**Six-place automatic liquid-liquid extractor for water samples**

**Who needs it and why**
- Water-testing laboratories, supplied through instrument dealers.
- Staff now shake separating flasks by hand, breathe solvent and wash glass between samples.

**What it must do**
- Mix six charges of 500 ml water and 50 ml solvent, each at its own intensity.
- Let the operator see the layers and draw off the lower one by hand.
- Rinse the flasks in place with water and detergent from open cans, and remove the waste.
- Accept all six full flasks emptied at once, without a spill.

**Fits with**
- Pear-shaped flasks: bulb 94 mm; 236 mm from stopcock to rim; stem 90 mm below it; necks 24/29 and 19/26; polished stopcock barrel 15.2/30, taper 1:5.
- Receivers up to 60 mm across and 110 mm tall.
- 220 V, 50 Hz, 300 W, by an IEC C14 inlet.
- The laboratory's extraction duct.

**Limits**
- 1,050 mm wide, 520 mm deep and 750 mm high, glass included; outside hoses and mains lead not counted.
- At most 40 kg dry, for two people to lift.

**Safety and environment**
- Hexane and dichloromethane, daily.
- IEC 61010-1. No internal leak may reach mains parts.
- If any one internal hose comes off, vapour in the housing stays below a quarter of the explosive limit.
- Parts that are changed regularly are reached with one tool, without exposing mains parts.

**Business**
- 150 machines a year.
- A middle-priced product: cost matters, but after safety and solvent resistance.
- We are an instrument maker with machining, sheet metal, welding, finishing and electronics assembly, and with suppliers for mouldings, castings, glass, rubber and standard components.

The designer's answer:

## What six charges ask for

A charge of 500 ml water and 50 ml dichloromethane weighs about 0.57 kg. Six of them, with glass and fittings, come to some 50 N, so I design the shelf for 70 N. The trough gets 40 N, for the 4.0 l that it can hold.

The height follows from the glass. Deck pads at 90 mm, 125 mm for receivers, 90 mm of stem, 236 mm to the rim, 68 mm of head and 56 mm of hose loop make 665 mm.

| Choice | Taken | Alternative | Why it loses |
|---|---|---|---|
| Mixing | air bubbles | shaking the rack | 5 kg at 3 Hz and ±20 mm gives 5 × 355 × 0.02 = 36 N, reversing, under glass with hoses on it |
| Air source | six small pumps | one pump, six throttles | 50 mm less liquid in one flask lowers its back pressure by 5 mbar, and it takes its neighbours' air |
| Layout | one row, pitch 150 mm | two rows of three | another 150 mm makes the depth 612 mm, over the limit, and hides the rear layers |
| Rinse | two flasks at a time | all six | 6 × 1.4 = 8.4 l/min, against a 3 l/min pump |
| Electrics | low, under a roof | above the pumps | eighteen air, wash and vent tubes would pass through them |

## A trough that gets out of the way

The same place under each stem must take either a receiver or waste. A trough therefore slides 70 mm on two ball slides. Pushed back, its front wall is 35 mm from the stem axis, which leaves room for a receiver 70 mm across. Six notches, 28 mm wide, let the stems pass. A magnet and reed switch allow washing only with the trough forward.

The left tail is clamped to its slide; the right one floats 2 mm each way on shoulder screws, so the welded widths needn't agree. The price is that the left tail alone keeps the trough square. A 5 N push at the far end gives 5 × 870 = 4,350 N mm. A welded pad makes the tail 4 mm thick; across the first screw hole its modulus is about 43 mm³, so the stress is 100 MPa, within stainless steel's yield of about 200. The 5 N is assumed and leaves out the slides' detents; 10 N would reach yield, so the real force must be measured before release. I estimate that one end lags by 8 mm, which leaves 27 of the 30 mm that a receiver needs there, until that end too is pushed home.

The notches end 6 mm below the stems, and below them the trough holds 60 × 870 × 77 mm = 4.0 l. With 25 mm less it would hold 2.7 l and, with the power off, spill 0.6 l of a 3.3 l batch. A level switch starts the drain pump at 0.9 l. With an estimated 1.2 l/min from each stopcock, a full dump into an empty trough peaks near 2.3 l. What lies below the switch would wait for the next batch, so the controller also runs the drain pump for 30 s after each wash and before each mixing; 0.9 l takes 18 s.

## Air in, vapour out

Air enters by a PTFE dip tube through the side neck, so the main neck stays free for rinse and vent. Each pump gives 4 l/min. Against about 60 mbar that is 0.4 W of air; the motor gives 0.012 N m × 419 rad/s = 5 W. A knob sets each pump's voltage from 6 to 22 V.

Inside the cabinet the vents run downhill to a PTFE manifold, then through a catch pot and 600 g of carbon to the duct. While a layer is drawn off, the 90 mm stem pulls 9 to 12 mbar; a vacuum breaker at each station opens at 1 mbar. A relief valve opens at 70 mbar. On the side neck's 278 mm² that lifts the plug with 1.9 N, and I expect its O-ring to hold about 8 N.

## Rinsing

Each head has 17 spray holes of 0.6 mm. At 1.4 l/min the jets leave at 23,300 / 4.8 = 4,850 mm/s, about 5 m/s. Two flasks take 2.8 l/min, just below the drain pump's 3. At its 3 bar bypass a liquid pump needs 15 W; the shaft gives 0.075 N m × 314 rad/s = 24 W.

Normally closed cartridge valves choose flask and liquid. On a 3 mm wash seat, 3 bar lifts the plunger with 2.1 N, so its spring must press harder than that, and less than the coil's 6 N.

The stopcocks stay manual, because the operator judges the boundary by eye. At an estimated 0.2 N m, the 38 mm handle needs a pair of 5 N.

## Keeping solvent from the mains

Supply, controller and regulators stand at lower left. Over them lies a welded roof without a hole, which falls 1° and sheds 11 mm beyond a welded partition. Liquid pumps, inlet valves and carbon are at lower right, where slots drain the floor. Air pumps, wash valves and vent parts ride on a tray above. The left slide would carry drips into the mains bay, so it runs in a tunnel that is shut toward the electrics: three walls of stainless sheet, welded to the side panel.

Leads pass the partition in grommets, with drip loops on the wet side; the tray has one keyed plug. The trough's lead and earth wire are tied along its drain hose, which rolls in a U of 50 mm radius.

One fan blows into the electrics. Two draw from the wet bay and from above the tray, at an estimated 400 l/min each, for 30 s before any pump starts.

## Sheet, PTFE and bought glass

At 150 a year, tools for large mouldings wouldn't pay. Folded sheet carries the machine. The shelf's back edge is 30 mm high and, with half the load, sees 35 × 852 / 8 / 180 = 21 MPa. The front edge is only 20 mm high, for the view, and sees 35 × 852 / 8 / 80 = 47 MPa, under a quarter of stainless steel's yield.

| Pieces | Material | Process | What it asks of the shape |
|---|---|---|---|
| Cabinet, sides, floor pan, roof, partition | DC01, 1.2 mm | laser, brake, powder | inside radius of one thickness, reliefs at flange ends |
| Shelf brackets | DC01, 2 mm | laser, brake, powder | flanges clear of each other |
| Deck, shelf, trough, screen shell, bezel, slide tunnel | stainless 304 | laser, brake, TIG | flat plates and simple folds; all but the tunnel left bare; clinch nuts hard enough for stainless sheet |
| Back cover, service door, pump tray, canister holder | aluminium 5052 | laser; tray and holder folded | plain outlines |
| Stopcock plugs, nuts, side plugs, gland caps | PTFE | turning | held by thread and taper, no glue |
| Dip tubes | PTFE tube | sawn, threaded, drilled | a wall that survives the thread |
| Valve blocks; vent manifold | PP; PTFE | sawn bar, drilled, tapped | straight holes from outer faces |
| Screen cheeks | acetal | milling | one outline |
| Seat rings, knobs | acetal | turning | round |
| Deck pads | FKM | cut from sheet | flat discs |
| Controller, regulators | FR4 | etched, populated | standoff holes |
| Inner cover | FR4, 1.6 mm | milling | plain outline |

PP carries only air, water and detergent. Flasks, heads, pumps, valves, slides, screen, supply, fans and fittings are bought.

## Building it and getting back in

1. Weld the housing, mask its stainless deck and coat the rest.
2. Fit bulkheads, inlet, breaker, fans and knobs, then the screen pod.
3. Hang the trough on its slides, left tail first.
4. Fill the floor pan, lower the housing over it until its two guide studs enter the pan, and screw it up.
5. Slide the filled tray in from behind and join its hoses and plug.
6. Add shelf, seat rings, glass and hoses; screw the inner cover over the mains bay; test; close the back.

The carbon canister comes out through its own door, held by two M4 screws, which opens the wet bay only. Air filters and pumps are reached by taking off the back, which alone would uncover the mains bay too. An inner cover on three M4 screws therefore stays over that bay. At its lower left corner, where the flanges of side and floor pan end, a gap of 24 × 26 mm is still open, and the mains inlet's live tabs lie 77 mm behind it. The pan's back flange must reach 22 mm further at each end, which leaves a slit of 5 mm. The inner cover is slotted for the fan's air, and made of FR4, so it needs no earth wire; the back's own earth wire comes from the wet bay.

## Verdict on each target

| Target | Verdict |
|---|---|
| Six charges, each with its own mixing | six pumps and knobs: met; bubbles swell 550 ml to an estimated 577 of 594 ml: to be tested. Solvent loss: not shown. At full flow, saturated air carries off 1.0 l/min of hexane vapour, and 50 ml gives only about 9 l; dichloromethane goes faster. Mixing time, air flow and the carbon's life must be worked out |
| Layers in view, drawn off by hand | by hand: met; view: met for a level eye. 50 ml of dichloromethane reaches to about 84 mm above the stopcock, and a shelf edge of 30 mm would hide the flask from 81 to 111 mm. The front edge is 20 mm high and ends at 111 − 20 = 91 mm, which clears the boundary; the view of a seated operator must still be checked |
| Rinse in place, waste removed | to be tested |
| Six flasks emptied at once | the trough holds 4.0 l. With power on and 0.9 l left in it, the dump peaks at 0.9 + 3.3 × 4.2 / 7.2 = 2.8 l; with power off, an empty trough takes all 3.3 l: to be tested. Missed in one case: if flasks are refilled unwashed over 0.9 l of waste and the power fails before mixing, 0.9 + 3.3 − 4.0 = 0.2 l spills. The level switch's tip must sit 6 mm lower, to trip at 0.6 l |
| Flask joints | met as drawn: head 24/29, side plug 19/26, stopcock plug 15.2/30 with taper 1:5 |
| Receivers 60 × 110 mm | met: 70 × 124 mm; at the two middle stations the screen pod leaves 101 mm below the stems, so tall receivers go in from the side |
| 1,050 × 520 × 750 mm | met: 919 × 462 × 665 mm over fittings, pod and hose loops |
| 40 kg | met on an estimate of 32.5 kg |
| 220 V, 300 W | met: 8.7 A × 24 V / 0.85 = 246 W at the wash peak; the larger fans asked for below may add 300 − 246 = 54 W at most: to be checked |
| Extraction duct | 12 mm vent hose; its fit isn't shown, as the buyer must still name the duct's connection |
| IEC 61010-1; leaks kept off the mains | to be tested |
| Vapour below a quarter of the limit | one station's 4 l/min of air, saturated to 20% at 25 °C, carries 4 × 0.20 / 0.80 = 1.0 l/min of hexane; 1.0 / 400 = 0.25%, barely under a quarter of the 1.1% limit and on an estimated air flow: to be tested. A common hose carries all six and gives 1.5%, over the limit itself: missed. A waste hose would spill liquid solvent: to be tested |
| Daily solvents | PTFE, glass and stainless steel; FKM O-rings and pads, the glue that seals the pads in the deck, the acetal seat rings, knobs and screen cheeks, the drain pump's PPS head and the powder coat away from drips are to be tested. Dichloromethane swells FKM, so the flasks' O-rings may have to be FFKM; hexane swells the EPDM drain grommet, which must become a PTFE bush, as the hose may carry drips of either solvent. Where it drips, dichloromethane would strip a coat and dissolve an acrylic bezel, so deck, shelf, trough, screen shell and bezel are bare stainless steel, at a higher price |
| Regular service | carbon: met, with one hexagon key, by its own door; air filters and pumps: missed, as the inner cover stays on when the back comes off, but leaves a gap at one corner that admits a finger. The floor pan's longer back flange must close it. The filters turn out by hand, and a spare pump comes with its filter, fitting and mounts. But the pumps' screws sit under the tray, and over the electrics the roof's rim leaves a key only 5 to 12 mm: the mounts must be fastened from above |
| Middle price | not costed |

The vapour shortfall matters most, because the air pumps have brushed motors that can spark. Each extracting fan must move 3,000 l/min, which gives 6 × 1.0 / 3,000 = 0.20%; that takes larger fans and openings, whose room must still be checked. The liquid pumps have brushless motors, since vapour is undiluted beside a loose hose or a spill. The air pumps need them too, and theirs must still follow the knobs' 6 to 22 V.

Still open, as the model that follows has none of these changes:
- before any release: floor pan's back flange, trough's level switch, air pumps' fastening, drain grommet
- before release for hexane: fans, air pump motors

design.py (build123d, millimetres) builds the pieces and their assembly, and ends with product, the parts list, where each made piece names the folder of its shop programs. Its other words: bodies: what moves as one, the first standing still; joins: how the copies of a body hold; joints: a tree, each at 0 in the pose drawn; stops: copies that meet at the end of a range; cables: drawn only; order: each copy with the way it comes from, and how far; show: about six seconds of the product at work; carries: the load of its use; yearly: how many are made in a year; spec: the ratings, loads, sizes and flows of such a product; drives: what moves each axis. Part 1 of 4:

FILE: design.py
"""Six-place air-mixed liquid-liquid extractor. x to the right, y back from the base's front wall, z up from the bench."""

import math
from collections import namedtuple

from build123d import *


UP, DOWN, LEFT, RIGHT, FRONT, BACK = (0, 0, 1), (0, 0, -1), (-1, 0, 0), (1, 0, 0), (0, -1, 0), (0, 1, 0)
SIDES = (-1, 1)
STANDING = (Align.CENTER, Align.CENTER, Align.MIN)
CUT = Mode.SUBTRACT


def seat(point, normal):
    """A place on a face, its z pointing out of that face."""
    return Location(Plane(point, x_dir=BACK if abs(normal[0]) == 1 else RIGHT, z_dir=normal))


def behind(places, grip):
    """The same places on the far face of the work."""
    return [p * Pos(0, 0, -grip) * Rot(180, 0, 0) for p in places]


def spot(place, x=0, y=0, z=0):
    return (place * Pos(x, y, z)).position


# Sheet and fasteners
SHEET, PLATE = 1.2, 2  # every bend has an inside radius of one thickness
RELIEF = 1.5
EDGE_BREAK = 0.3  # brushed onto the cut edges of the outer panels
CLEAR = {3: 3.6, 4: 4.8, 6: 7}  # ISO 273 coarse, for a welded and coated housing
PANEL_PLAY = 0.6
BOARD_T, BOARD_HOLE, BOARD_R, POST_H = 1.6, 3.2, 2, 10
CLINCH = {3: (4.2, 6.3, 1.5), 4: (5.4, 7.9, 2), 6: (8.7, 11, 4)}  # hole, body, height
STANDOFF_D, TRAY_STANDOFF_D, STUD_D = 4.2, 7.1, 4
PORT, PORT_PITCH, PORT_DEPTH, PORT_DRILLED, PORT_BORE = 10, 1, 9.5, 11.5, 7  # M10x1 for every fitting
NIPPLE_L, PORT_CHAMFER = 8, 0.3
SEAL_LAND, SEAL_GROOVE, SEAL_HEXAGON = 0.6, (1.4, 0.75), 6  # a captive O-ring of 1 mm cord seals each fitting on the flat round its port
DRILL_POINT = 118

# Housing
HALF = 450
DEPTH = 410
INNER, REAR = HALF - SHEET, DEPTH - SHEET
FOOT_D, FOOT_H = 28, 15
BOTTOM = FOOT_H + SHEET
WALL_TOP, SLOPE = 60, 30
DECK = WALL_TOP + SLOPE
CABINET_Y, TOP = 200, 510
LIP, SOLE = 22, 30
DECK_END, GUTTER_H = CABINET_Y + 20, 12  # the deck ends in an upstand inside the cabinet
WEEP_W, WEEP_H = 50, 4  # a slit at the cabinet's foot behind each outer station
PITCH, AXIS_Y = 150, 100
STATIONS = [PITCH * (k - 2.5) for k in range(6)]
PAD_D, PAD_T, PAD_PLAY = 86, 1.5, 0.5
CARRIER_HALF, CARRIER_W, CARRIER_LEG = 430, 98, 12
HOOK_X, HOOK_Z, HOOK_W, HOOK_H, HOOK_FOOT, HOOK_OUT, HOOK_T = (-338, 0, 338), 442, 30, 24, 12, 12, 1.5
FASCIA = (0, -1, 1)
KNOB_X, KNOB_PITCH = 141, 116
KNOBS = [seat((x, SLOPE / 2, WALL_TOP + SLOPE / 2), FASCIA) for x in sorted(s * (KNOB_X + k * KNOB_PITCH) for s in SIDES for k in range(3))]
FEET = [seat((s * (HALF - 16), y, FOOT_H), DOWN) for s in SIDES for y in (45, DEPTH - 45)]
PAN_FRONT_SCREWS = [seat((x, 13, FOOT_H), DOWN) for x in (-320, -115, 115, 320)]
PAN_SIDE_SCREWS = [seat((s * (HALF - 16), DEPTH / 2, FOOT_H), DOWN) for s in SIDES]
GUIDE_STUDS = [seat((s * (HALF - 16), 125, BOTTOM + SHEET), DOWN) for s in SIDES]  # locate the floor pan
COVER_SIDE_SCREWS = [seat((s * (HALF - 13), DEPTH, z), BACK) for s in SIDES for z in (70, 235, 450)]
COVER_TOP_SCREWS = [seat((x, DEPTH, TOP - 13), BACK) for x in (-300, 0, 300)]
COVER_LOW_SCREWS = [seat((x, DEPTH, FOOT_H + 13), BACK) for x in (-150, 150)]
VENT_W, VENT_L, VENT_PITCH = 4, 60, 12
VENT_FIELDS = [(-130, 110), (-250, 400), (250, 400), (300, 110)]
DOOR, DOOR_OPENING, DOOR_LAP = seat((120, DEPTH, 158), BACK), (160, 204), 16
DOOR_VENTS = [Pos(VENT_PITCH * k, 0) for k in range(-5, 6)]
DOOR_SCREWS = [DOOR * Pos(0, s * (DOOR_OPENING[1] + DOOR_LAP) / 2, SHEET) for s in SIDES]

# Shelf and brackets
SHELF_HALF, SHELF_FRONT, SHELF_BACK, SHELF_Z, SHELF_H, SHELF_LIP = 426, 18, CABINET_Y - 1, 416, 30, 12
SHELF_EDGE = 20  # the front is lower than the back, so that it doesn't hide the boundary of the layers
BRACKET_FRONT, BRACKET_TOP, BRACKET_LOW, BRACKET_R, BRACKET_LEG, LUG = 31, 442, 301, 75, 54, 14
SHELF_SCREWS = [seat((s * (SHELF_HALF + PLATE), y, SHELF_Z - 20), (s, 0, 0)) for s in SIDES for y in (50, 150)]
BRACKET_SCREWS = [seat((s * (HALF - 10), CABINET_Y - PLATE, z), FRONT) for s in SIDES for z in (320, 425)]
RING_D, RING_H, RING_HOLE, RING_PLAY, RING_SKIRT = 90, 4, 80, 0.6, 6.5
KEEPER, KEEPER_GROOVE, KEEPER_Z = (77, 2.5), 3, -2.9  # an O-ring on the skirt, under the shelf

# Trough and its slides
SLIDE_Z, SLIDE_H, SLIDE_T, SLIDE_L, SLIDE_Y, TRAVEL = 160, 27, 10, 200, CABINET_Y + 5, 70
SLIDE_HOLES, TAIL_HOLES = (15, SLIDE_L - 15), (12, 45)
RUNNER_FACE = INNER - SLIDE_T
SIDE_FLOAT, SHOULDER_D, SHOULDER_THREAD, TAIL_PLAY = 2, 5, 4.5, 0.2  # the left tail is clamped on a pad; the right one floats this far each way on shoulder screws
SHOULDER_L, TAIL_PAD, WELD_LAND = PLATE + 2 * SIDE_FLOAT, (120, 20), 3
TROUGH_HALF = RUNNER_FACE - SIDE_FLOAT - PLATE
WINDOW_H, WINDOW_X = SLIDE_H + 5, (-431, 427)  # the slides' openings in the cabinet
TROUGH_Y, TROUGH_W, TROUGH_Z, TROUGH_H, TROUGH_LIP = 65, 62, 127, 93, 8
NOTCH_W, NOTCH_H = 28, 11  # ends 6 below the stems
TAIL_H, TAIL_END = 26, 190
TAIL_PAD_SEAT = seat((-TROUGH_HALF - PLATE, TROUGH_Y + WELD_LAND + TAIL_PAD[0] / 2, SLIDE_Z), LEFT)
FLOOR_FALL, FLOOR_BEND, CREASE_X = 0.6, 3, 272  # degrees: the floor falls to its crease from both ends
FLOOR = Pos(CREASE_X, 0, TROUGH_Z + 0.5) * Rot(0, FLOOR_FALL, 0)
WELL, WELL_D, SUMP_D = Pos(-22, AXIS_Y), 26, 38  # the outlet lies in a well beside the crease
OUTLET = FLOOR * WELL * Pos(0, 0, -SHEET)
OUTLET_D, OUTLET_DROP, OUTLET_REACH = 12, 13, 24
SUMP_EAR = 26  # the sump plate runs on this far, for the earth stud
TROUGH_EARTH = OUTLET * seat((-SUMP_EAR, 0, SHEET), DOWN)
LEVEL_THREAD, LEVEL_NOSE, LEVEL_LEAD = 12, 10, (7, 0, 7)  # an optical level switch, M12x1
TROUGH_LEVEL, TROUGH_LEVEL_REACH = Rot(0, -FLOOR_BEND, 0) * seat((28, AXIS_Y, 0), DOWN) * Rot(0, 0, -150), 22  # on the floor, midway between two stems
SLIDE_SCREWS = [seat((s * HALF, SLIDE_Y + y, SLIDE_Z), (s, 0, 0)) for s in SIDES for y in SLIDE_HOLES]
TAIL_SCREWS = [seat((-TROUGH_HALF, SLIDE_Y - TRAVEL + y, SLIDE_Z), RIGHT) for y in TAIL_HOLES]
SHOULDER_SCREWS = [seat((RUNNER_FACE, SLIDE_Y - TRAVEL + y, SLIDE_Z), LEFT) for y in TAIL_HOLES]
MAGNET_AT, MAGNET_D, MAGNET_H = 115, 10, 4.5  # on the right runner
MAGNET = seat((RUNNER_FACE, SLIDE_Y + MAGNET_AT, SLIDE_Z), LEFT)
REED_D, REED_L, REED_GAP, REED_BRACKET = 8, 36, 4, (31, 24, 20, 16)  # the bracket's reach, width, drop and leg
REED = MAGNET * Pos(0, 0, MAGNET_H + REED_GAP)
REED_SEAT = seat((INNER - REED_BRACKET[0], SLIDE_Y + MAGNET_AT, SLIDE_Z), LEFT)

# Screen pod
POD = seat((0, -8, 75), FASCIA)
POD_HALF, POD_L, POD_TOP, POD_NOSE, POD_FLANGE = 84, 108, 30, 25, 15
POD_LUG = (12, 14)
CHEEK_T, CHEEK_R, CHEEK_EDGE = 19, 2, 0.8
CHEEK = [(-49, 36), (-30, 17), (0, 17), (0, WALL_TOP + 1), (SLOPE - 1, DECK), (54, DECK), (54, 95), (35, 114), (29, 114)]
STYLUS_HOLE = (seat((0, -38, 47), FASCIA), 5, 10)  # place, drill, depth
CHEEK_HOLLOW_R, CHEEK_THREAD = 6, 8
POD_SCREWS = [seat(spot(POD, s * (POD_HALF + CHEEK_T), v, -8.5), (s, 0, 0)) for s in SIDES for v in (-32, 44)]
CHEEK_SCREWS = [p for s in SIDES for x in [s * (POD_HALF + CHEEK_T / 2)] for p in (seat((x, SHEET, 32), BACK), seat((x, 44, DECK - SHEET), DOWN))]
LIT, BEZEL, BEZEL_T, LAMP_V = (108, 65), (134, 88), 1.5, -38  # a 5 inch panel
SCREEN_POSTS, SCREEN_POST_H = [POD * Pos(s * 63.5, t * 38) for s in SIDES for t in SIDES], 6
SCREEN_SOCKET = POD * seat((-40, -26, -SCREEN_POST_H - BOARD_T), DOWN)  # in the pod's nose, 30 from the front wall along its axis
SCREEN_LEAD = seat((spot(SCREEN_SOCKET).X, 0, 38), FRONT)  # the only hole behind the pod; the plug passes it, and the grommet is split
XH_SOCKET, XH_WALL, XH_FLOOR, XH_MATED = (12.4, 5.8, 7), 0.8, 2, 9.8  # JST XH, four poles

# Glassware, measured from the stopcock's axis
COCK_Z = 305
STEM_D, STEM_L, BORE, GLASS = 9, 90, 4, 1.3
CONE_Z, CONE_R, CONE_ANGLE, BULB_R = 21, 5.5, 18.5, 47
CONE_SLOPE = math.tan(math.radians(CONE_ANGLE))
BELLY_R, DOME_Z, DOME_R, DOME_ANGLE = 90, 190, 40, 22
RIM_Z, NECK_R, BEAD_R, BEAD_H = 236, 14, 16, 5
JOINT_TAPER, MAIN_JOINT, SIDE_JOINT = 1 / 10, (24, 29), (18.8, 26)  # ISO 383 ground joints 24/29 and 19/26
SIDE_AXIS, SIDE_RIM = Pos(0, 0, 30) * Rot(0, 16.5, 0), 217
KEY_D, KEY_L, KEY_TAPER, KEY_PLAY = 15.2, 30, 1 / 5, 0.04  # ASTM E911 stopcock 15.2/30 with a PTFE plug, tapered 1:5; the nut draws the taper tight, but it is drawn with play
KEY_HEAD_D, KEY_HEAD_END, KEY_SHANK, KEY_TIP, KEY_THREAD = 16, 32, 8, -28, 12.5
KEY_DRAW = 2.5  # how far the nut can draw the taper in as it beds down
KEY_FLATS, KEY_FLATS_END = 7, KEY_DRAW - KEY_L / 2  # the washer turns with the plug, so that the nut stays set
HANDLE_D, HANDLE_L, HANDLE_AT, HANDLE_GRIP = 7, 38, 25, 0.1
WASHER_D, WASHER_T, CORD, CORD_SQUEEZED, NUT_D, NUT_H = 14, 2, 2, 1.7, 15, 9
COLLAR_D, COLLAR_LOW, COLLAR_TOP, CAP_D, CAP_H = 22, 1.5, 4.5, 19, 8
PLUG_RING, PLUG_GROOVE, PLUG_RING_Z = (15, 1.5), 2, -13  # a white O-ring, squeezed 17% in the side neck
AIR_D, HOSE_D, WASTE_D = 6, 8, 12
GLAND, GLAND_RELIEF, GLAND_THREAD, GLAND_NOSE, GLAND_SQUEEZED = 12, 2, 9, 11.5, 1.6  # M12x1
GLAND_TAPPED, GLAND_DRILLED, AIR_SEAT, AIR_SEAT_D = 10.5, 12.3, 16, AIR_D + 0.1
DIP_START, DIP_WALL = 4, 1.5
DIP_PITCH, DIP_THREAD, DIP_TAPPED, DIP_HOLE, DIP_HOLES = 0.75, 12, 13.2, 1.5, (5, 11)
DIP_L = SIDE_RIM - SIDE_JOINT[1] + DIP_THREAD - DIP_START
NIPPLE_X, NIPPLE_TOP, HEAD_R, HEAD_TOP, SHOULDER = 9.5, 68, 19, 42, 3
SPRAY_Z, SPRAY_R, SPRAY_HOLE, HEAD_RINSE_Z = -33, 5, 0.6, 12  # the bulb hangs in the neck's mouth, 4 above a swollen charge of 550 ml
SPRAY_ROWS = [(55, 3, 60), (-5, 6, 30), (-27, 6, 0)]  # rise, holes, first bearing: up into the neck, along the dome, and at the scum line and side neck
SPLASH_TRAP_Z = 30
CLIP_TURN, CLIP_BARB = 35, 0.7
BEND_R = 20
PLACES_OF_FLASKS = [Pos(x, AXIS_Y, COCK_Z) for x in STATIONS]

# Knobs
KNOB_D, KNOB_H, KNOB_GAP, KNOB_RECESS, KNOB_BORE, KNOB_SCREW_Z = 17, 17, 0.8, (12.5, 5), 13.5, 10
RIM_D, RIM_H, RIM_GRIP = 24, 2.5, 0.08
POT_SHAFT, POT_FLAT, POT_BUSH, POT_PEG, POT_SWING = 6, 1.5, 7, 7.8, 150

# Bulkheads on the cabinet
BULKHEAD_Y = 240
BULKHEAD = {AIR_D: 14, HOSE_D: 14, WASTE_D: 20}  # thread for each tube
BULKHEAD_OUT, BULKHEAD_IN, SOCKET = 8, 22, 10
WASH_PORTS, VENT_PORTS, AIR_PORTS = ([seat((x + dx, BULKHEAD_Y, TOP), UP) for x in STATIONS] for dx in (-35, -7, 22))
WASTE_PORT = seat((HALF, 250, 233), RIGHT)
WATER_PORT, DETERGENT_PORT = (seat((HALF, y, 200), RIGHT) for y in (345, 380))  # both draw from cans that stand outside
OVERFLOW_PORT = seat((HALF, 218, 132), RIGHT)
EXHAUST_PORT, RELIEF_PORT = seat((-HALF, 382, 425), LEFT), seat((-HALF, 315, 395), LEFT)

TRAY_Z, TRAY_HALF, TRAY_RIM, TRAY_STANDOFF_H = 280, 422, 22, 8
TRAY_Y, TRAY_TOP = (CABINET_Y + 3, REAR - TRAY_STANDOFF_H + PLATE), TRAY_Z + PLATE
RUNNER_Y, RUNNER_L, RUNNER_W, RUNNER_LEG, GUIDE_H, TRAY_PLAY = 305, 180, 47, 18, 14, 1.5
CATCHES, CATCH_W, CATCH_LEG = [Pos(s * 380, CABINET_Y + SHEET, TRAY_Z + TRAY_RIM + 0.5) for s in SIDES], 30, 16
TRAY_SCREWS = [seat((s * 350, DEPTH, TRAY_Z + 14), BACK) for s in SIDES]
PARTITION_X, PARTITION_BACK, PARTITION_FLANGE = 24, 404, 18
INNER_COVER_X, INNER_COVER_LOW = (LIP + 1 - HALF, PARTITION_X), FOOT_H + LIP + 1  # passes between the flanges of side and floor pan
INNER_COVER_SCREWS = [seat((x, PARTITION_BACK + BOARD_T, z), BACK) for x, z in ((-419, SLIDE_Z), (15, 70), (15, 220))]
COVER_TAB, TAB_REACH, TAB_LEG, TAB_W = Pos(WINDOW_X[0] + SHEET, PARTITION_BACK, SLIDE_Z), 20, 14, 24  # on the slide tunnel
ROOF_Z, ROOF_FALL, ROOF_Y, ROOF_RIM, ROOF_L = 264, 1, (CABINET_Y + SHEET, 406), 12, 485
ROOF = Pos(-INNER, 0, ROOF_Z) * Rot(0, ROOF_FALL, 0)
PAN_DRAINS, PAN_DRAIN_L = [Pos(PARTITION_X + 9, 252 + 60 * k, FOOT_H) * Rot(0, 0, 90) for k in range(3)] + [Pos(56 + 66 * k, 208, FOOT_H) for k in range(6)], 54
MOUNT_D, MOUNT_H, AIR_PUMP_PITCH, AIR_PUMP_Y = 12, 12, 140, 366
Frame = namedtuple("Frame", "case front back head motor_d motor_l throw foot_x foot_y port_x")
AIR_FRAME = Frame(38, -18, 24, 18, 32, 50, 1.4, 13, (-6, 17), 10)
LIQUID_FRAME = Frame(48, -25, 30, 22, 42, 70, 3.5, 18, (-11, 24), 11)
MOTOR_AXIS, PUMP_BOSS, PUMP_TAB_H = Pos(0, 5), 8, 8
AIR_PUMPS = [Pos(-385 + AIR_PUMP_PITCH * k, AIR_PUMP_Y, TRAY_TOP + MOUNT_H) for k in range(6)]
WASH_PUMP, DRAIN_PUMP = Pos(226, 372, BOTTOM + MOUNT_H), Pos(386, 252, BOTTOM + MOUNT_H) * Rot(0, 0, -90)


def pump_feet(f):
    return [(s * f.foot_x, y) for s in SIDES for y in f.foot_y]


def pump_screws(f):
    return [seat((s * (f.case / 2 - 4), f.front, f.case / 2 + t * (f.case / 2 - 4)), FRONT) for s in SIDES for t in SIDES]


def pump_ports(f):
    return [Pos(s * f.port_x, f.front - f.head / 2, f.case + PUMP_BOSS) for s in SIDES]


def pump_tabs(f):
    """The point midway between the tips of the motor's two tabs, and how far each lies from it along x."""
    return MOTOR_AXIS * Pos(0, 0, f.case + f.motor_l + PUMP_TAB_H), f.motor_d / 2 - 6


(AIR_IN, AIR_OUT), (PUMP_IN, PUMP_OUT) = pump_ports(AIR_FRAME), pump_ports(LIQUID_FRAME)
BLOCK, VALVE_PITCH, GALLERY_Y, GALLERY_Z, BLOCK_PORT_Y = (100, 36, 34), 30, 9, 14, 24
VALVE_THREAD, VALVE_NOSE, CAVITY, LIFT, VALVE_TAB, VALVE_TOP = 12, 8, 15, 1.5, 6, 42
PASSAGE, JET = 4.5, 1
BRANCH_SEATS = (3, 3, 3)  # two flasks are sprayed at a time, 4 s in every 12: 1.4 l/min each, which loses 0.1 bar here and leaves the spray holes at 5 m/s
INLET_SEATS = (PASSAGE, JET, PASSAGE)  # purge air, detergent, water: the jet doses about one part in twelve
BLOCK_HOLES, BLOCK_THREAD = [(s * VALVE_PITCH / 2, 24) for s in SIDES], 10
BRANCH_BLOCKS = [Pos(x, 222, TRAY_TOP) for x in (-300, 250)]
INLET_BLOCK = Pos(274, 218, BOTTOM)
BLOCK_VALVES = [seat((k * VALVE_PITCH, BLOCK[1], GALLERY_Z), BACK) for k in (-1, 0, 1)]
BLOCK_PORTS = [seat((k * VALVE_PITCH, BLOCK_PORT_Y, BLOCK[2]), UP) for k in (-1, 0, 1)]
BLOCK_ENDS = [seat((s * BLOCK[0] / 2, GALLERY_Y, GALLERY_Z), (s, 0, 0)) for s in SIDES]
MANIFOLD_BAR, MANIFOLD_BORE_Z, MANIFOLD = (130, 20, 40), 20, Pos(-35, 262, TRAY_TOP)
MANIFOLD_PORTS = [seat((20 * (k - 2.5), 0, MANIFOLD_BAR[2]), UP) for k in range(6)]
MANIFOLD_ENDS = [seat((s * MANIFOLD_BAR[0] / 2, 0, MANIFOLD_BORE_Z), (s, 0, 0)) for s in SIDES]
MANIFOLD_HOLES = [(s * 40, 0) for s in SIDES]
TRAP, TRAP_HEAD, TRAP_D, TRAP_H = MANIFOLD * Pos(165, 0), (92, 44, 34), 60, 100
TRAP_HOLES = [(s * 39, 0) for s in SIDES]
TRAP_IN, TRAP_OUT, TRAP_DRAIN = seat((-TRAP_HEAD[0] / 2, 0, MANIFOLD_BORE_Z), LEFT), Pos(15, 0, TRAP_HEAD[2]), seat((0, 0, -TRAP_H), DOWN)
TRAP_LEVEL, TRAP_LEVEL_REACH = Pos(1, -13, TRAP_HEAD[2]) * Rot(0, 0, 180), 68
FLOAT_D, FLOAT_Z, FLOAT_SEAT, FLOAT_SEAT_Z, FLOAT_STEM, FLOAT_TOP, FLOAT_LIFT = 36, (-73, -45), 4, 13 - TRAP_H, 4, -22, 4
FITTING_H = {AIR_D: 16, HOSE_D: 16, WASTE_D: 22}
DRAIN_VALVE, DRAIN_BODY, SWIVEL_H = DRAIN_PUMP * PUMP_IN, (28, 22, 38), 6
DRAIN_SIDE = seat((DRAIN_BODY[1] / 2 - DRAIN_BODY[0], 0, 23), LEFT)
CHECK_L, TEE_L, TEE_BRANCH = 30, 24, seat((0, 18, -7), BACK)
JAR_D, JAR_H, JAR_WALL, JAR_PORT, JAR_BED = 100, 180, 0.8, 15, (12, 172)
HOLDER, HOLDER_SIZE, HOLDER_FOOT = Pos(120, 345, BOTTOM), (122, 116, 30), 19
CANISTER_IN, CANISTER_OUT = (HOLDER * Pos(s * JAR_PORT, 0, JAR_H + 2) for s in (1, -1))
HOLDER_SCREWS = [seat(spot(HOLDER, s * (HOLDER_SIZE[0] / 2 + 11), t * 40, PLATE), UP) for s in SIDES for t in SIDES]
GROMMETS = {"Hose grommet": (10, 16, PLATE), "Vent grommet": (14, 20, PLATE), "Lead grommet": (24, 30, SHEET), "Drain grommet": (20, 26, SHEET), "Screen grommet": (4, 16, SHEET)}  # bore, hole, sheet
TRAY_VENTS = [seat((spot(p).X, spot(p).Y, TRAY_TOP), UP) for p in (CANISTER_IN, CANISTER_OUT)]
TRAY_FEED, TRAY_DRAIN, TRAY_DRAIN_D = seat((370, 305, TRAY_TOP), UP), Pos(378, 368, TRAY_TOP), 25
TRAY_SOCKET, TRAY_SOCKET_D, TRAY_SOCKET_Z, TRAY_PLUG_Z = Pos(64, 303, TRAY_TOP), 24, (-14, 10), -40
TRAY_POLES = [(6 * (k // 4 - 1), 4 * (k % 4 - 1.5)) for k in range(12)]  # a pair at each
WALL_LEADS, WALL_SWITCH_LEADS, WALL_TRAY_LEADS = WALL_GROMMETS = [seat((PARTITION_X + SHEET, y, 222), RIGHT) for y in (230, 266.5, spot(TRAY_SOCKET).Y)]
DRAIN_HOSE = spot(OUTLET, 0, OUTLET_REACH - SOCKET, -OUTLET_DROP)
WALL_DRAIN = seat((DRAIN_HOSE.X, CABINET_Y, DRAIN_HOSE.Z), FRONT)
SUPPLY_POST_H = 10
SUPPLY, SUPPLY_SIZE = Pos(-275, 342, BOTTOM + SUPPLY_POST_H), (215, 115, 30)
SUPPLY_HOLES = [(s * 75, t * 25) for s in SIDES for t in SIDES]
SUPPLY_POLES = {name: (8 - SUPPLY_SIZE[0] / 2, -38 + 9.5 * k, 20) for k, name in enumerate(("L", "N", "PE", "-1", "-2", "-3", "+1", "+2", "+3"))}
INLET, INLET_CUT, INLET_SCREW = seat((-HALF, 345, 62), LEFT), (48, 28), 20  # IEC 60320 C14
BREAKER, BREAKER_NOSE, BREAKER_BODY, BREAKER_SCREW = seat((-HALF, 262, 84), LEFT), (36, 45), (36, 80, 46), 32
POLE_DEPTH, SHROUD, SHROUD_WALL = 30, (24, 17), 1.5
FAN_SIZE, FAN_T, FAN_HOLES = 80, 25, 71.5
FAN, WET_FAN, TRAY_FAN = FANS = [seat((-HALF, 262, 220), LEFT), seat((HALF, 320, 75), RIGHT), seat((HALF, 285, 400), RIGHT)]
# The first is turned over and blows into the electrics; the others draw from the wet bay and from above the tray
FAN_FRAMES = [*behind([FAN], FAN_T + 2 * SHEET), WET_FAN * Rot(0, 0, 90), TRAY_FAN * Rot(0, 0, 180)]
INLET_SCREWS = [INLET * Pos(0, s * INLET_SCREW, 2) for s in SIDES]
BREAKER_SCREWS = [BREAKER * Pos(0, s * BREAKER_SCREW) for s in SIDES]
FAN_CORNERS = [Pos(s * FAN_HOLES / 2, t * FAN_HOLES / 2) for s in SIDES for t in SIDES]
FAN_SCREWS = [fan * corner for fan in FANS for corner in FAN_CORNERS]
HOUSING_EARTH, PAN_EARTH, COVER_EARTH = seat((-HALF, 385, 108), RIGHT), Pos(-402, 372, FOOT_H), seat((398, DEPTH, 100), FRONT)
DRAIN_EARTH = Pos(398, 300, FOOT_H)
LUG_T, LUG_REACH, LOCK_T, EARTH_NUT_H, EARTH_STUD_L = 0.8, 15, 0.5, 3.2, 15
CONTROLLER, CONTROLLER_SIZE = Pos(-73, 342, FOOT_H + POST_H), (170, 115)
CONTROLLER_HOLES = [(x, s * 52.5) for x in (-80, 0, 80) for s in SIDES]
PUMP_SOCKETS = [(-68 + 11 * k, -50) for k in range(6)]
VALVE_SOCKETS = [(-68 + 11 * k, 50) for k in range(6)] + [(13 + 11 * k, 50) for k in range(4)]
LIQUID_SOCKETS, FAN_SOCKETS, LINK_SOCKET, POWER_SOCKET = [(42, -49), (63, -49)], [(68, 50), (57, 50), (29, -50)], (16, -50), (-77, -30)
HOME_SOCKET, TROUGH_LEVEL_SOCKET, TRAP_LEVEL_SOCKET = (77, -24), (77, -10), (77, 26)
REGULATORS, REGULATOR_SIZE = [Pos(-362 + 68 * k, 248, FOOT_H + POST_H) for k in range(6)], (62, 44)
REGULATOR_HOLES = [(s * 26.5, t * 17.5) for s in SIDES for t in SIDES]
FEED_SOCKET, MOTOR_SOCKET, POT_SOCKET = (-14, 17), (14, 17), (0, -17)
MOTOR_SOCKET_PITCH = 3  # Molex Micro-Fit 3.0, which the feed's JST XH plug doesn't fit
POSTS = [CONTROLLER * Pos(*h, -POST_H) for h in CONTROLLER_HOLES] + [r * Pos(*h, -POST_H) for r in REGULATORS for h in REGULATOR_HOLES]


def under(place, holes, depth):
    """Screws that come up from below into the holes of what stands at place."""
    return [seat(spot(place, *h, -depth), DOWN) for h in holes]


TRAY_MOUNT_SCREWS = [p for pump in AIR_PUMPS for p in under(pump, pump_feet(AIR_FRAME), MOUNT_H + PLATE)]
TRAY_BLOCK_SCREWS = [p for block in BRANCH_BLOCKS for p in under(block, BLOCK_HOLES, PLATE)] + under(MANIFOLD, MANIFOLD_HOLES, PLATE) + under(TRAP, TRAP_HOLES, PLATE)
PAN_MOUNT_SCREWS = [p for pump in (WASH_PUMP, DRAIN_PUMP) for p in under(pump, pump_feet(LIQUID_FRAME), MOUNT_H + SHEET)] + under(SUPPLY, SUPPLY_HOLES, SUPPLY_POST_H + SHEET)
PAN_BLOCK_SCREWS = under(INLET_BLOCK, BLOCK_HOLES, SHEET)


# ---------------------------------------------------------------- features


def folded(plane, points, t=SHEET):
    """The section of a folded sheet: the metal lies left of the line through the points."""
    near = [Vector(p) for p in points]
    ways = [(b - a).normalized() for a, b in zip(near, near[1:])]
    lefts = [Vector(-w.Y, w.X) for w in (ways[0], *ways, ways[-1])]
    far = [p + (a + b) * (t / (1 + a.dot(b))) for p, a, b in zip(near, lefts, lefts[1:])]
    with BuildSketch(plane) as section:
        Polygon(*near, *far[::-1], align=None)
        for k in range(1, len(near) - 1):
            inside, outside = (far, near) if ways[k - 1].cross(ways[k]).Z > 0 else (near, far)
            fillet(section.vertices().sort_by_distance(inside[k])[0], t)
            fillet(section.vertices().sort_by_distance(outside[k])[0], 2 * t)
    return section.sketch


def outline(plane, points):
    """A closed outline; a third number rounds that corner."""
    with BuildSketch(plane) as sketch:
        Polygon(*[p[:2] for p in points], align=None)
        for p in points:
            if len(p) > 2:
                fillet(sketch.vertices().sort_by_distance(p[:2])[0], p[2])
    return sketch.sketch


def window(place, w, h, r=1):
    with BuildSketch(Plane(place)) as sketch:
        RectangleRounded(w, h, r)
    return sketch.sketch


def slots(places, length, turn=0, width=VENT_W):
    with BuildSketch(*[Plane(p) for p in places]) as sketch:
        SlotOverall(length, width, rotation=turn)
    return sketch.sketch


def across(y):
    """The plane of x and z at that y."""
    return Plane.XZ.offset(-y)


def turned(points, place=Location(), mode=Mode.ADD):
    """Revolves (radius, height) points about the z of place."""
    revolve(outline(Plane(place * Location(Plane.XZ)), points), Axis(place), mode=mode)


def block(x, y, z, mode=Mode.ADD):
    """A box between the given limits."""
    with Locations((min(x), min(y), min(z))):
        Box(abs(x[1] - x[0]), abs(y[1] - y[0]), abs(z[1] - z[0]), align=Align.MIN, mode=mode)


def rod(d, low, high, place=Location(), mode=Mode.ADD):
    with Locations(place * Pos(0, 0, low)):
        Cylinder(d / 2, high - low, align=STANDING, mode=mode)


def hexagon(flats, low, high):
    with BuildSketch(Plane.XY.offset(low)) as sketch:
        RegularPolygon(flats / 2, 6, major_radius=False)
    extrude(sketch.sketch, high - low)


def pierce(places, d, reach=5):
    with Locations(*places):
        Hole(d / 2, reach)


def break_edges(sheet, size):
    """Chamfers a sheet's cut edges on both faces. Round holes stay sharp, for clinch nuts and studs; size 0 leaves the sheet as the laser cuts it."""
    if size:
        cut = {f for f in sheet.faces() if 2 * f.area / sum(e.length for e in f.edges()) < SHEET}
        rims = {e for f in cut for e in f.edges()} & {e for f in sheet.faces() if f not in cut for e in f.edges()}
        chamfer([e for e in sheet.edges() if e in rims and not e.is_closed], size)


def point_of(d):
    return d / 2 / math.tan(math.radians(DRILL_POINT / 2))


def drilled(place, d, depth, thread=0, thread_depth=0):
    """A blind hole that ends in the drill's point, tapped if a thread is given; a port's mouth is chamfered."""
    lead = [(thread / 2 + PORT_CHAMFER, 0), (thread / 2, -PORT_CHAMFER)] if thread >= PORT else [(thread / 2, 0)]
    mouth = [*lead, (thread / 2, -thread_depth), (d / 2, -thread_depth)] if thread else [(d / 2, 0)]
    turned([(0, 0), *mouth, (d / 2, -depth), (0, -depth - point_of(d))], place, CUT)


def groove(ring, width, z):
    """For an O-ring (bore, cord) round the z axis."""
    root, out = ring[0] / 2, ring[0] / 2 + 2 * ring[1]
    turned([(root, z - width / 2), (out, z - width / 2), (out, z + width / 2), (root, z + width / 2)], mode=CUT)


def sealed_hexagon(thread, height):
    """A fitting's hexagon; its O-ring lies in a groove in the underside, squeezed by a quarter."""
    inner, (width, depth) = thread / 2 + SEAL_LAND, SEAL_GROOVE
    hexagon(thread + SEAL_HEXAGON, 0, height)
    turned([(inner, 0), (inner + width, 0), (inner + width, depth), (inner, depth)], mode=CUT)
    turned([(inner + 0.15, 0), (inner + width - 0.15, 0), (inner + width - 0.15, depth), (inner + 0.15, depth)])


def on_side(places, side):
    return [p for p in places if p.position.X * side > 0]


# ---------------------------------------------------------------- housing


def make_deck():
    with BuildPart() as deck:
        extrude(folded(Plane.YZ, [(DECK_END, DECK + GUTTER_H), (DECK_END, DECK), (SLOPE, DECK), (0, WALL_TOP), (0, BOTTOM), (LIP, BOTTOM)]), INNER, both=True)
        pierce([Pos(x, AXIS_Y, DECK) for x in STATIONS], PAD_D)
        pierce([SCREEN_LEAD], GROMMETS["Screen grommet"][1])
        pierce(KNOBS, POT_BUSH + PANEL_PLAY)
        pierce([p * Pos(POT_PEG, 0) for p in KNOBS], 3.2)  # stops the potentiometer turning
        pierce(CHEEK_SCREWS, CLEAR[3])
        pierce(PAN_FRONT_SCREWS, CLINCH[4][0])
    return deck.part


def make_pad_carrier():
    with BuildPart() as carrier:
        extrude(folded(Plane.YZ, [(CARRIER_W / 2, -CARRIER_LEG), (CARRIER_W / 2, 0), (-CARRIER_W / 2, 0), (-CARRIER_W / 2, -CARRIER_LEG)]), CARRIER_HALF, both=True)
    return carrier.part


def make_deck_pad():
    with BuildPart() as pad:
        Cylinder((PAD_D - PAD_PLAY) / 2, PAD_T, align=STANDING)
    return pad.part


def make_cabinet():
    with BuildPart() as cabinet:
        extrude(folded(Plane.YZ, [(REAR, TOP - LIP), (REAR, TOP), (CABINET_Y, TOP), (CABINET_Y, DECK), (DECK_END - 4, DECK)]), INNER, both=True)
        pierce(WASH_PORTS + VENT_PORTS + AIR_PORTS, BULKHEAD[HOSE_D] + PANEL_PLAY)
        pierce(BRACKET_SCREWS + COVER_TOP_SCREWS, CLINCH[4][0])
        pierce([WALL_DRAIN], GROMMETS["Drain grommet"][1])
        for s, x in zip(SIDES, WINDOW_X):  # the slides pass here
            extrude(window(seat((s * HALF, CABINET_Y, SLIDE_Z), FRONT), 2 * (HALF - abs(x)), WINDOW_H, 2), 5, both=True, mode=CUT)
        for x in (STATIONS[0], STATIONS[-1]):  # what runs down inside the wall is kept by the deck's upstand, and weeps out here
            block((x - WEEP_W / 2, x + WEEP_W / 2), (CABINET_Y, DECK_END), (DECK, DECK + WEEP_H), CUT)
    return cabinet.part


def make_slide_tunnel():
    """Shuts the left slide off from the electrics. It is welded tight to the side, the side's back flange and the cabinet, and is open to the front only."""
    low, high, front, back = SLIDE_Z - WINDOW_H / 2, SLIDE_Z + WINDOW_H / 2, CABINET_Y + SHEET, REAR - SHEET
    with BuildPart() as tunnel:
        extrude(folded(across(front), [(-INNER, high), (WINDOW_X[0], high), (WINDOW_X[0], low), (-INNER, low)]), back - front, dir=BACK)
        chamfer(tunnel.edges().filter_by(Axis.Z).group_by(Axis.X)[0].group_by(Axis.Y)[-1], SHEET)  # clears the flange's bend
    return tunnel.part


def make_reed_bracket():
    reach, width, drop, leg = REED_BRACKET
    with BuildPart() as part:
        extrude(folded(Plane.XZ, [(0, -drop - leg), (0, -drop), (SHEET - reach, -drop), (SHEET - reach, width / 2)]), width / 2, both=True)
        pierce([seat((-reach, 0, 0), LEFT)], REED_D + PANEL_PLAY)
    return part.part


def side_panel(side):
    """The L-shaped end of base and cabinet, with a sole for the feet and a flange for the back cover."""
    edge = 2 * SHEET
    sole, flange = (LIP + 4, DEPTH - 25), (BOTTOM + 26, TOP - LIP - 4)
    with BuildPart() as panel:
        corners = [(0, BOTTOM, edge), (REAR, BOTTOM), (REAR, TOP, edge), (CABINET_Y, TOP, edge), (CABINET_Y, DECK), (SLOPE, DECK, edge), (0, WALL_TOP, edge)]
        extrude(outline(Plane.YZ.offset(side * INNER), corners), SHEET, dir=(side, 0, 0))
        wall = (side * INNER, side * HALF)
        block(wall, (sole[0] - RELIEF, sole[1] + RELIEF), (BOTTOM, BOTTOM + edge + 1), CUT)
        block(wall, (REAR - edge - 1, REAR), (flange[0] - RELIEF, flange[1] + RELIEF), CUT)
        extrude(folded(across(sole[0]), [(side * (HALF - SOLE), BOTTOM), (side * HALF, BOTTOM), (side * HALF, BOTTOM + 6)][::side]), sole[1] - sole[0], dir=BACK)
        extrude(folded(Plane.XY.offset(flange[0]), [(side * HALF, REAR - 6), (side * HALF, REAR), (side * (HALF - LIP), REAR)][::side]), flange[1] - flange[0], dir=UP)
        pierce(on_side(FEET, side), CLINCH[6][0])
        pierce(on_side(GUIDE_STUDS, side), STUD_D)
        pierce(on_side(PAN_SIDE_SCREWS + COVER_SIDE_SCREWS, side), CLINCH[4][0])
        pierce(on_side(SLIDE_SCREWS + FAN_SCREWS, side), CLEAR[4])
        for k in range(-4, 5):  # the fans' guards
            extrude(slots([fan * Pos(0, 8 * k) for fan in on_side(FANS, side)], round(2 * math.sqrt(37**2 - (8 * k) ** 2))), 3, both=True, mode=CUT)
    return panel.part


def make_left_side(edge_break=EDGE_BREAK):
    blank = side_panel(-1)
    with BuildPart() as panel:
        add(blank)
        extrude(window(INLET, INLET_CUT[0] + PANEL_PLAY, INLET_CUT[1] + PANEL_PLAY), 3, both=True, mode=CUT)
        extrude(window(BREAKER, BREAKER_NOSE[0] + 1, BREAKER_NOSE[1] + 1), 3, both=True, mode=CUT)
        pierce(INLET_SCREWS, CLINCH[3][0])
        pierce(BREAKER_SCREWS, CLEAR[3])
        pierce([RELIEF_PORT], BULKHEAD[HOSE_D] + PANEL_PLAY)
        pierce([EXHAUST_PORT], BULKHEAD[WASTE_D] + PANEL_PLAY)
        pierce([HOUSING_EARTH], STUD_D)
        break_edges(panel, edge_break)
    return panel.part


def make_right_side(edge_break=EDGE_BREAK):
    blank = side_panel(1)
    with BuildPart() as panel:
        add(blank)
        pierce([WATER_PORT, DETERGENT_PORT, OVERFLOW_PORT], BULKHEAD[HOSE_D] + PANEL_PLAY)
        pierce([WASTE_PORT], BULKHEAD[WASTE_D] + PANEL_PLAY)
        break_edges(panel, edge_break)
    return panel.part


def make_shelf_hook():
    """Bare with this shelf; it can take the back edge of one that lies on top of the brackets."""
    with BuildPart() as hook:
        extrude(folded(Plane.YZ, [(0, -HOOK_FOOT), (0, HOOK_T), (HOOK_T - HOOK_OUT, HOOK_T), (HOOK_T - HOOK_OUT, HOOK_H)], HOOK_T), HOOK_W / 2, both=True)
    return hook.part


def make_tray_runner():
    """The tray lies on the lower step, and the riser guides its rim."""
    riser = TRAY_HALF + TRAY_PLAY + SHEET - INNER
    with BuildPart() as runner:
        extrude(folded(Plane.XZ, [(-RUNNER_W, -SHEET), (riser, -SHEET), (riser, GUIDE_H), (0, GUIDE_H), (0, GUIDE_H + RUNNER_LEG)]), RUNNER_L / 2, both=True)
    return runner.part


def make_tray_catch():
    """The pump tray's front rim slides under it."""
    with BuildPart() as catch:
        extrude(folded(Plane.YZ, [(0, CATCH_LEG), (0, 0), (CATCH_LEG, 0)]), CATCH_W / 2, both=True)
    return catch.part


def make_drip_roof():
    """Covers the electrics without a hole. It is welded tight to the left side and the cabinet, and sheds a leak beyond the partition."""
    front, back = ROOF_Y
    with BuildPart() as roof:
        extrude(folded(Plane.YZ, [(front, ROOF_RIM), (front, 0), (back, 0), (back, ROOF_RIM)]), ROOF_L, dir=RIGHT)
    return roof.part


def make_floor_pan():
    with BuildPart() as pan:
        extrude(outline(Plane.XY.offset(FOOT_H), [(1 - HALF, 2, 3), (HALF - 1, 2, 3), (HALF - 1, REAR - 4, 3), (1 - HALF, REAR - 4, 3)]), SHEET, dir=UP)
        extrude(folded(Plane.YZ, [(REAR - 8, FOOT_H), (REAR, FOOT_H), (REAR, FOOT_H + LIP)]), HALF - LIP - 3, both=True)
        pierce(FEET, CLEAR[6])
        pierce(PAN_FRONT_SCREWS + PAN_SIDE_SCREWS + PAN_MOUNT_SCREWS + PAN_BLOCK_SCREWS + GUIDE_STUDS, CLEAR[4])
        pierce(COVER_LOW_SCREWS + HOLDER_SCREWS, CLINCH[4][0])
        pierce(POSTS, STANDOFF_D)
        pierce([PAN_EARTH, DRAIN_EARTH], STUD_D)
        extrude(slots(PAN_DRAINS, PAN_DRAIN_L), 3, both=True, mode=CUT)  # fence the wet bay in: a leak runs out here
    return pan.part


def make_back_cover(edge_break=EDGE_BREAK):
    with BuildPart() as cover:
        extrude(window(seat((0, REAR, (BOTTOM + TOP) / 2), BACK), 2 * HALF - 2, TOP - BOTTOM - 2, 3), SHEET, dir=BACK)
        pierce(COVER_SIDE_SCREWS + COVER_TOP_SCREWS + COVER_LOW_SCREWS, CLEAR[4])
        extrude(slots(TRAY_SCREWS, CLEAR[4] + 2 * TRAY_PLAY, width=CLEAR[4]), 3, both=True, mode=CUT)  # take the tray's side play
        extrude(slots([seat((x + VENT_PITCH * k, REAR, z), BACK) for x, z in VENT_FIELDS for k in range(-6, 7)], VENT_L, 90), 3, both=True, mode=CUT)
        extrude(window(DOOR, *DOOR_OPENING, 6), 3, both=True, mode=CUT)
        pierce(DOOR_SCREWS, CLINCH[4][0])
        pierce([COVER_EARTH], STUD_D)
        break_edges(cover, edge_break)
    return cover.part


def make_service_door(edge_break=EDGE_BREAK):
    """Opens the wet bay only: the carbon canister lifts out of its holder and comes through here."""
    with BuildPart() as door:
        extrude(window(Location(), *(side + 2 * DOOR_LAP for side in DOOR_OPENING), 6), SHEET)
        pierce([DOOR.inverse() * p for p in DOOR_SCREWS], CLEAR[4])
        extrude(slots(DOOR_VENTS, VENT_L, 90), 3, both=True, mode=CUT)  # the wet bay's fan draws air in here, past canister and catch pot
        break_edges(door, edge_break)
    return door.part


def make_pump_tray():
    """Carries the air pumps, the wash valves, the vent manifold and the catch pot. What leaks here falls on the drip roof or into the wet bay."""
    corner, rim = 2 * PLATE + 1, TRAY_Z + TRAY_RIM
    front, back = TRAY_Y
    with BuildPart() as tray:
        extrude(folded(Plane.YZ, [(front, rim), (front, TRAY_Z), (back, TRAY_Z), (back, rim)], PLATE), TRAY_HALF - corner, both=True)
        extrude(folded(across(front + corner), [(-TRAY_HALF, rim), (-TRAY_HALF, TRAY_Z), (TRAY_HALF, TRAY_Z), (TRAY_HALF, rim)], PLATE), back - front - 2 * corner, dir=BACK)
        pierce(TRAY_MOUNT_SCREWS + TRAY_BLOCK_SCREWS, CLEAR[4])
        pierce(behind(TRAY_SCREWS, SHEET + TRAY_STANDOFF_H), TRAY_STANDOFF_D)
        pierce([TRAY_SOCKET], TRAY_SOCKET_D + PANEL_PLAY)
        pierce([TRAP], TRAP_D + 2)
        pierce(TRAY_VENTS, GROMMETS["Vent grommet"][1])
        pierce([TRAY_FEED], GROMMETS["Hose grommet"][1])
        pierce([TRAY_DRAIN], TRAY_DRAIN_D)
    return tray.part


def make_partition():
    """Welded to the cabinet and under the drip roof: electrics on its left, liquids on its right."""
    face, low = PARTITION_X + SHEET, BOTTOM + 0.5
    top = ROOF_Z - (face + INNER) * math.tan(math.radians(ROOF_FALL))
    with BuildPart() as partition:
        extrude(folded(Plane.XY.offset(low), [(face, CABINET_Y + SHEET), (face, PARTITION_BACK), (face - PARTITION_FLANGE, PARTITION_BACK)]), top - low, dir=UP)
        block((PARTITION_X, face), (CABINET_Y, DECK_END + SHEET + 1), (low, DECK + GUTTER_H + 1), CUT)
        pierce(WALL_GROMMETS, GROMMETS["Lead grommet"][1])
        pierce(INNER_COVER_SCREWS[1:], CLINCH[4][0])
    return partition.part


def make_cover_tab():
    """Welded to the slide tunnel; takes the inner cover's left screw."""
    with BuildPart() as tab:
        extrude(folded(Plane.XY, [(TAB_REACH, 0), (0, 0), (0, -TAB_LEG)]), TAB_W / 2, both=True)
        pierce([COVER_TAB.inverse() * INNER_COVER_SCREWS[0]], CLINCH[4][0])
    return tab.part


def make_inner_cover():
    """Covers the mains bay when the back is off, but for a gap at the lower left corner, which a longer back flange on the floor pan must close. It insulates, so it needs no earth."""
    (left, right), (x, z) = INNER_COVER_X, VENT_FIELDS[0]
    left_top, right_top = (ROOF_Z - 1 - (end + INNER) * math.tan(math.radians(ROOF_FALL)) for end in (left, right))
    with BuildPart() as cover:
        corners = [(left, INNER_COVER_LOW, 3), (right, INNER_COVER_LOW, 3), (right, right_top, 3), (left, left_top, 3)]
        extrude(outline(across(PARTITION_BACK), corners), BOARD_T, dir=BACK)
        pierce(INNER_COVER_SCREWS, CLEAR[4])
        extrude(slots([seat((x + VENT_PITCH * k, PARTITION_BACK, z), BACK) for k in range(-6, 7)], VENT_L, 90), 3, both=True, mode=CUT)  # in line with the back's
    return cover.part


def make_jar_holder():
    half, length, height = HOLDER_SIZE[0] / 2, *HOLDER_SIZE[1:]
    with BuildPart() as holder:
        hat = [(half + HOLDER_FOOT, PLATE), (half, PLATE), (half, height), (-half, height), (-half, PLATE), (-half - HOLDER_FOOT, PLATE)]
        extrude(folded(Plane.XZ, hat, PLATE), length / 2, both=True)
        pierce([Pos(0, 0, height)], JAR_D + 1)
        pierce([HOLDER.inverse() * p for p in HOLDER_SCREWS], CLEAR[4])
    return holder.part


# ---------------------------------------------------------------- shelf and trough


def make_shelf(edge_break=EDGE_BREAK):
    corner, low, edge = 2 * SHEET + 0.6, SHELF_Z - SHELF_H, SHELF_Z - SHELF_EDGE
    with BuildPart() as shelf:
        section = [(SHELF_BACK - SHELF_LIP, low), (SHELF_BACK, low), (SHELF_BACK, SHELF_Z), (SHELF_FRONT, SHELF_Z), (SHELF_FRONT, edge), (SHELF_FRONT + SHELF_LIP, edge)]
        extrude(folded(Plane.YZ, section), SHELF_HALF - corner, both=True)
        ends = [(SHELF_HALF, low + 3), (SHELF_HALF, SHELF_Z), (-SHELF_HALF, SHELF_Z), (-SHELF_HALF, low + 3)]
        extrude(folded(across(SHELF_FRONT + corner), ends), SHELF_BACK - SHELF_FRONT - 2 * corner, dir=BACK)
        block((-SHELF_HALF, SHELF_HALF), (SHELF_FRONT, SHELF_FRONT + SHEET), (edge + corner, SHELF_Z - corner))  # the front closes the corners
        pierce([Pos(x, AXIS_Y, SHELF_Z) for x in STATIONS], RING_HOLE)
        pierce(SHELF_SCREWS, CLINCH[4][0])
        break_edges(shelf, edge_break)
    return shelf.part

def bracket(side):
    """Carries one end of the shelf; the lug at its tip can locate a shelf that lies on top."""
    inside, knee = side * SHELF_HALF, CABINET_Y - BRACKET_LEG
    neck, heel = SHELF_FRONT + 2 * PLATE + 1, CABINET_Y - 2 * PLATE - 1
    with BuildPart() as part:
        with BuildSketch(Plane.YZ.offset(inside)):
            Polygon((BRACKET_FRONT, BRACKET_LOW + BRACKET_R), (knee - BRACKET_R, BRACKET_LOW + BRACKET_R), (knee - BRACKET_R, BRACKET_LOW), (heel, BRACKET_LOW), (heel, BRACKET_TOP),
                    (BRACKET_FRONT + LUG / 2, BRACKET_TOP), (neck + 4, BRACKET_TOP + LUG), (neck, BRACKET_TOP + LUG), (neck, BRACKET_TOP), (BRACKET_FRONT, BRACKET_TOP - LUG), align=None)
            with Locations((knee - BRACKET_R, BRACKET_LOW)):
                Circle(BRACKET_R, mode=CUT)
        extrude(amount=PLATE, dir=(side, 0, 0))
        extrude(folded(Plane.XY.offset(BRACKET_LOW), [(side * (HALF - 1), CABINET_Y), (inside, CABINET_Y), (inside, heel)][::side], PLATE), BRACKET_TOP - BRACKET_LOW, dir=UP)
        extrude(folded(Plane.XY.offset(BRACKET_TOP), [(inside, neck), (inside, SHELF_FRONT), (inside + side * LUG, SHELF_FRONT)][::side], PLATE), LUG, dir=UP)
        fillet(part.edges().filter_by(Axis.Y).filter_by(lambda e: abs(abs(e.center().X) - SHELF_HALF - LUG) < 0.01), 2)
        pierce(on_side(SHELF_SCREWS + BRACKET_SCREWS, side), CLEAR[4])
    return part.part


def make_left_bracket():
    return bracket(-1)


def make_right_bracket():
    return bracket(1)


def cone_radius(z):
    return CONE_R + (z - CONE_Z) * CONE_SLOPE


def ring_profile():
    """The bore follows the flask's cone; the skirt drops through the shelf with play."""
    skirt, top = (RING_HOLE - RING_PLAY) / 2, cone_radius(SHELF_Z + RING_H - COCK_Z)
    waist, throat = top - RING_H * CONE_SLOPE, KEEPER[0] / 2 - 2
    return [(top, RING_H), (RING_D / 2, RING_H, 2), (RING_D / 2, 0), (skirt, 0), (skirt, 0.8 - RING_SKIRT), (skirt - 0.8, -RING_SKIRT), (throat, -RING_SKIRT), (throat, -1), (waist, 0)]


def make_seat_ring():
    with BuildPart() as ring:
        turned(ring_profile())
        groove(KEEPER, KEEPER_GROOVE, KEEPER_Z)
    return ring.part


def make_trough(edge_break=EDGE_BREAK):
    rim = TROUGH_Z + TROUGH_H
    with BuildPart() as trough:
        extrude(folded(Plane.YZ, [(TROUGH_Y + TROUGH_LIP, rim), (TROUGH_Y, rim), (TROUGH_Y, TROUGH_Z)]), TROUGH_HALF, both=True)
        for x in STATIONS:  # the stems pass here when the trough is pushed back
            extrude(window(seat((x, TROUGH_Y, rim), FRONT), NOTCH_W, 2 * NOTCH_H), TROUGH_LIP + 1, both=True, mode=CUT)
        break_edges(trough, edge_break)
    return trough.part


def make_trough_floor():
    """Welded between the walls and left bare; its crease is its origin."""
    long = (TROUGH_HALF + CREASE_X) / math.cos(math.radians(FLOOR_FALL))
    short = (TROUGH_HALF - CREASE_X) / math.cos(math.radians(FLOOR_BEND - FLOOR_FALL))
    tip = Vector(short, 0).rotate(Axis.Z, FLOOR_BEND)
    with BuildPart() as floor:
        extrude(folded(across(TROUGH_Y + SHEET), [(-long, 0), (0, 0), (tip.X, tip.Y)]), TROUGH_W - 2 * SHEET, dir=BACK)
        pierce([WELL], WELL_D)
        pierce([TROUGH_LEVEL], LEVEL_THREAD + PANEL_PLAY)
    return floor.part


def make_sump_plate():
    """Welded under the well, so that the drain screw's head lies lower than the floor."""
    with BuildPart() as plate:
        extrude(slots([Pos(-SUMP_EAR / 2, 0)], SUMP_D + SUMP_EAR, width=SUMP_D), SHEET)
        pierce([Location()], OUTLET_D + PANEL_PLAY)
        pierce([Pos(-SUMP_EAR, 0)], STUD_D)
    return plate.part


def make_trough_back(edge_break=EDGE_BREAK):
    back, rim = TROUGH_Y + TROUGH_W, TROUGH_Z + TROUGH_H
    with BuildPart() as wall:
        extrude(folded(Plane.YZ, [(back, TROUGH_Z), (back, rim), (back - TROUGH_LIP, rim)]), TROUGH_HALF, both=True)
        break_edges(wall, edge_break)
    return wall.part


def make_trough_end():
    back, rim, edge = TROUGH_Y + TROUGH_W, TROUGH_Z + TROUGH_H, 2 * SHEET
    low, high = SLIDE_Z - TAIL_H / 2, SLIDE_Z + TAIL_H / 2
    with BuildPart() as end:
        corners = [(TROUGH_Y, TROUGH_Z, 0.5), (back, TROUGH_Z, 0.5), (back, low, 3), (TAIL_END, low, 3), (TAIL_END, high, 3), (back, high, 3), (back, rim, edge), (TROUGH_Y, rim, edge)]
        extrude(outline(Plane.YZ, corners), PLATE / 2, both=True)
        pierce([seat((0, SLIDE_Y - TRAVEL + y, SLIDE_Z), RIGHT) for y in TAIL_HOLES], SHOULDER_D + TAIL_PLAY)
    return end.part


def make_tail_pad():
    """Doubles the left end plate and its tail, which alone keep the trough square to its slides. TIG welded round its edges, with a fillet of 1.5."""
    with BuildPart() as pad:
        extrude(window(Location(), *TAIL_PAD, 2), SIDE_FLOAT)
        pierce([TAIL_PAD_SEAT.inverse() * p for p in TAIL_SCREWS], SHOULDER_D + TAIL_PLAY)
    return pad.part


# ---------------------------------------------------------------- screen pod and knobs


def make_pod_shell():
    half, corner = POD_L / 2, 2 * SHEET + 0.6
    with BuildPart() as shell:
        extrude(folded(Plane.YZ, [(half, -POD_TOP), (half, 0), (-half, 0), (-half, -POD_NOSE), (17 - half, -POD_NOSE - 17)]), POD_HALF - corner, both=True)
        extrude(folded(Plane.XZ, [(POD_HALF, -POD_FLANGE), (POD_HALF, 0), (-POD_HALF, 0), (-POD_HALF, -POD_FLANGE)]), half - corner, both=True)
        extrude(window(Location(), LIT[0] + 1, LIT[1] + 1), 3, both=True, mode=CUT)
        pierce([Pos(0, LAMP_V)], 3.4)
        pierce([POD.inverse() * p for p in SCREEN_POSTS], STANDOFF_D)
        pierce([POD.inverse() * p for p in behind(POD_SCREWS, CHEEK_T)], CLINCH[3][0])
    return shell.part


def make_pod_lug():
    """Spot welded to the shell's top flange, and level with its face."""
    with BuildPart() as lug:
        extrude(window(Location(), *POD_LUG), PLATE)
    return lug.part


def make_bezel():
    with BuildPart() as bezel:
        extrude(window(Location(), *BEZEL, 3), BEZEL_T)
        extrude(window(Location(), LIT[0] + 1, LIT[1] + 1), BEZEL_T, mode=CUT)
        pierce([Pos(0, LAMP_V)], 3.4)
    return bezel.part


def cheek_outline():
    return outline(Plane.YZ, [(*p, CHEEK_HOLLOW_R if k in (3, 4) else CHEEK_R) for k, p in enumerate(CHEEK)])


def cheek_holes():
    """The two holes for the shell's screws, and the two threads that hold the cheek to the base."""
    middle = Pos(-POD_HALF - CHEEK_T / 2, 0, 0)
    return [middle * p for p in on_side(POD_SCREWS, 1)], [middle * p * Pos(0, 0, -SHEET) for p in on_side(CHEEK_SCREWS, 1)]


def make_pod_cheek():
    through, tapped = cheek_holes()
    section = cheek_outline()
    with BuildPart() as cheek:
        extrude(section, CHEEK_T / 2, both=True)
        chamfer(cheek.faces().filter_by(Axis.X).edges(), CHEEK_EDGE)
        pierce(through, CLEAR[3], CHEEK_T + 1)
        for place in tapped:
            drilled(place, 2.5, CHEEK_THREAD + 2, 3, CHEEK_THREAD)
    return cheek.part


def make_left_cheek():
    blank = make_pod_cheek()
    with BuildPart() as cheek:
        add(blank)
        drilled(*STYLUS_HOLE)
    return cheek.part


def knob_profile():
    r, (wide, deep) = KNOB_D / 2, KNOB_RECESS
    return [(0, KNOB_H), (r - 1.5, KNOB_H), (r, KNOB_H - 1.5), (r, 0.5), (r - 0.5, 0), (wide / 2, 0), (wide / 2, deep), (POT_SHAFT / 2, deep), (POT_SHAFT / 2, KNOB_BORE), (0, KNOB_BORE + point_of(POT_SHAFT))]
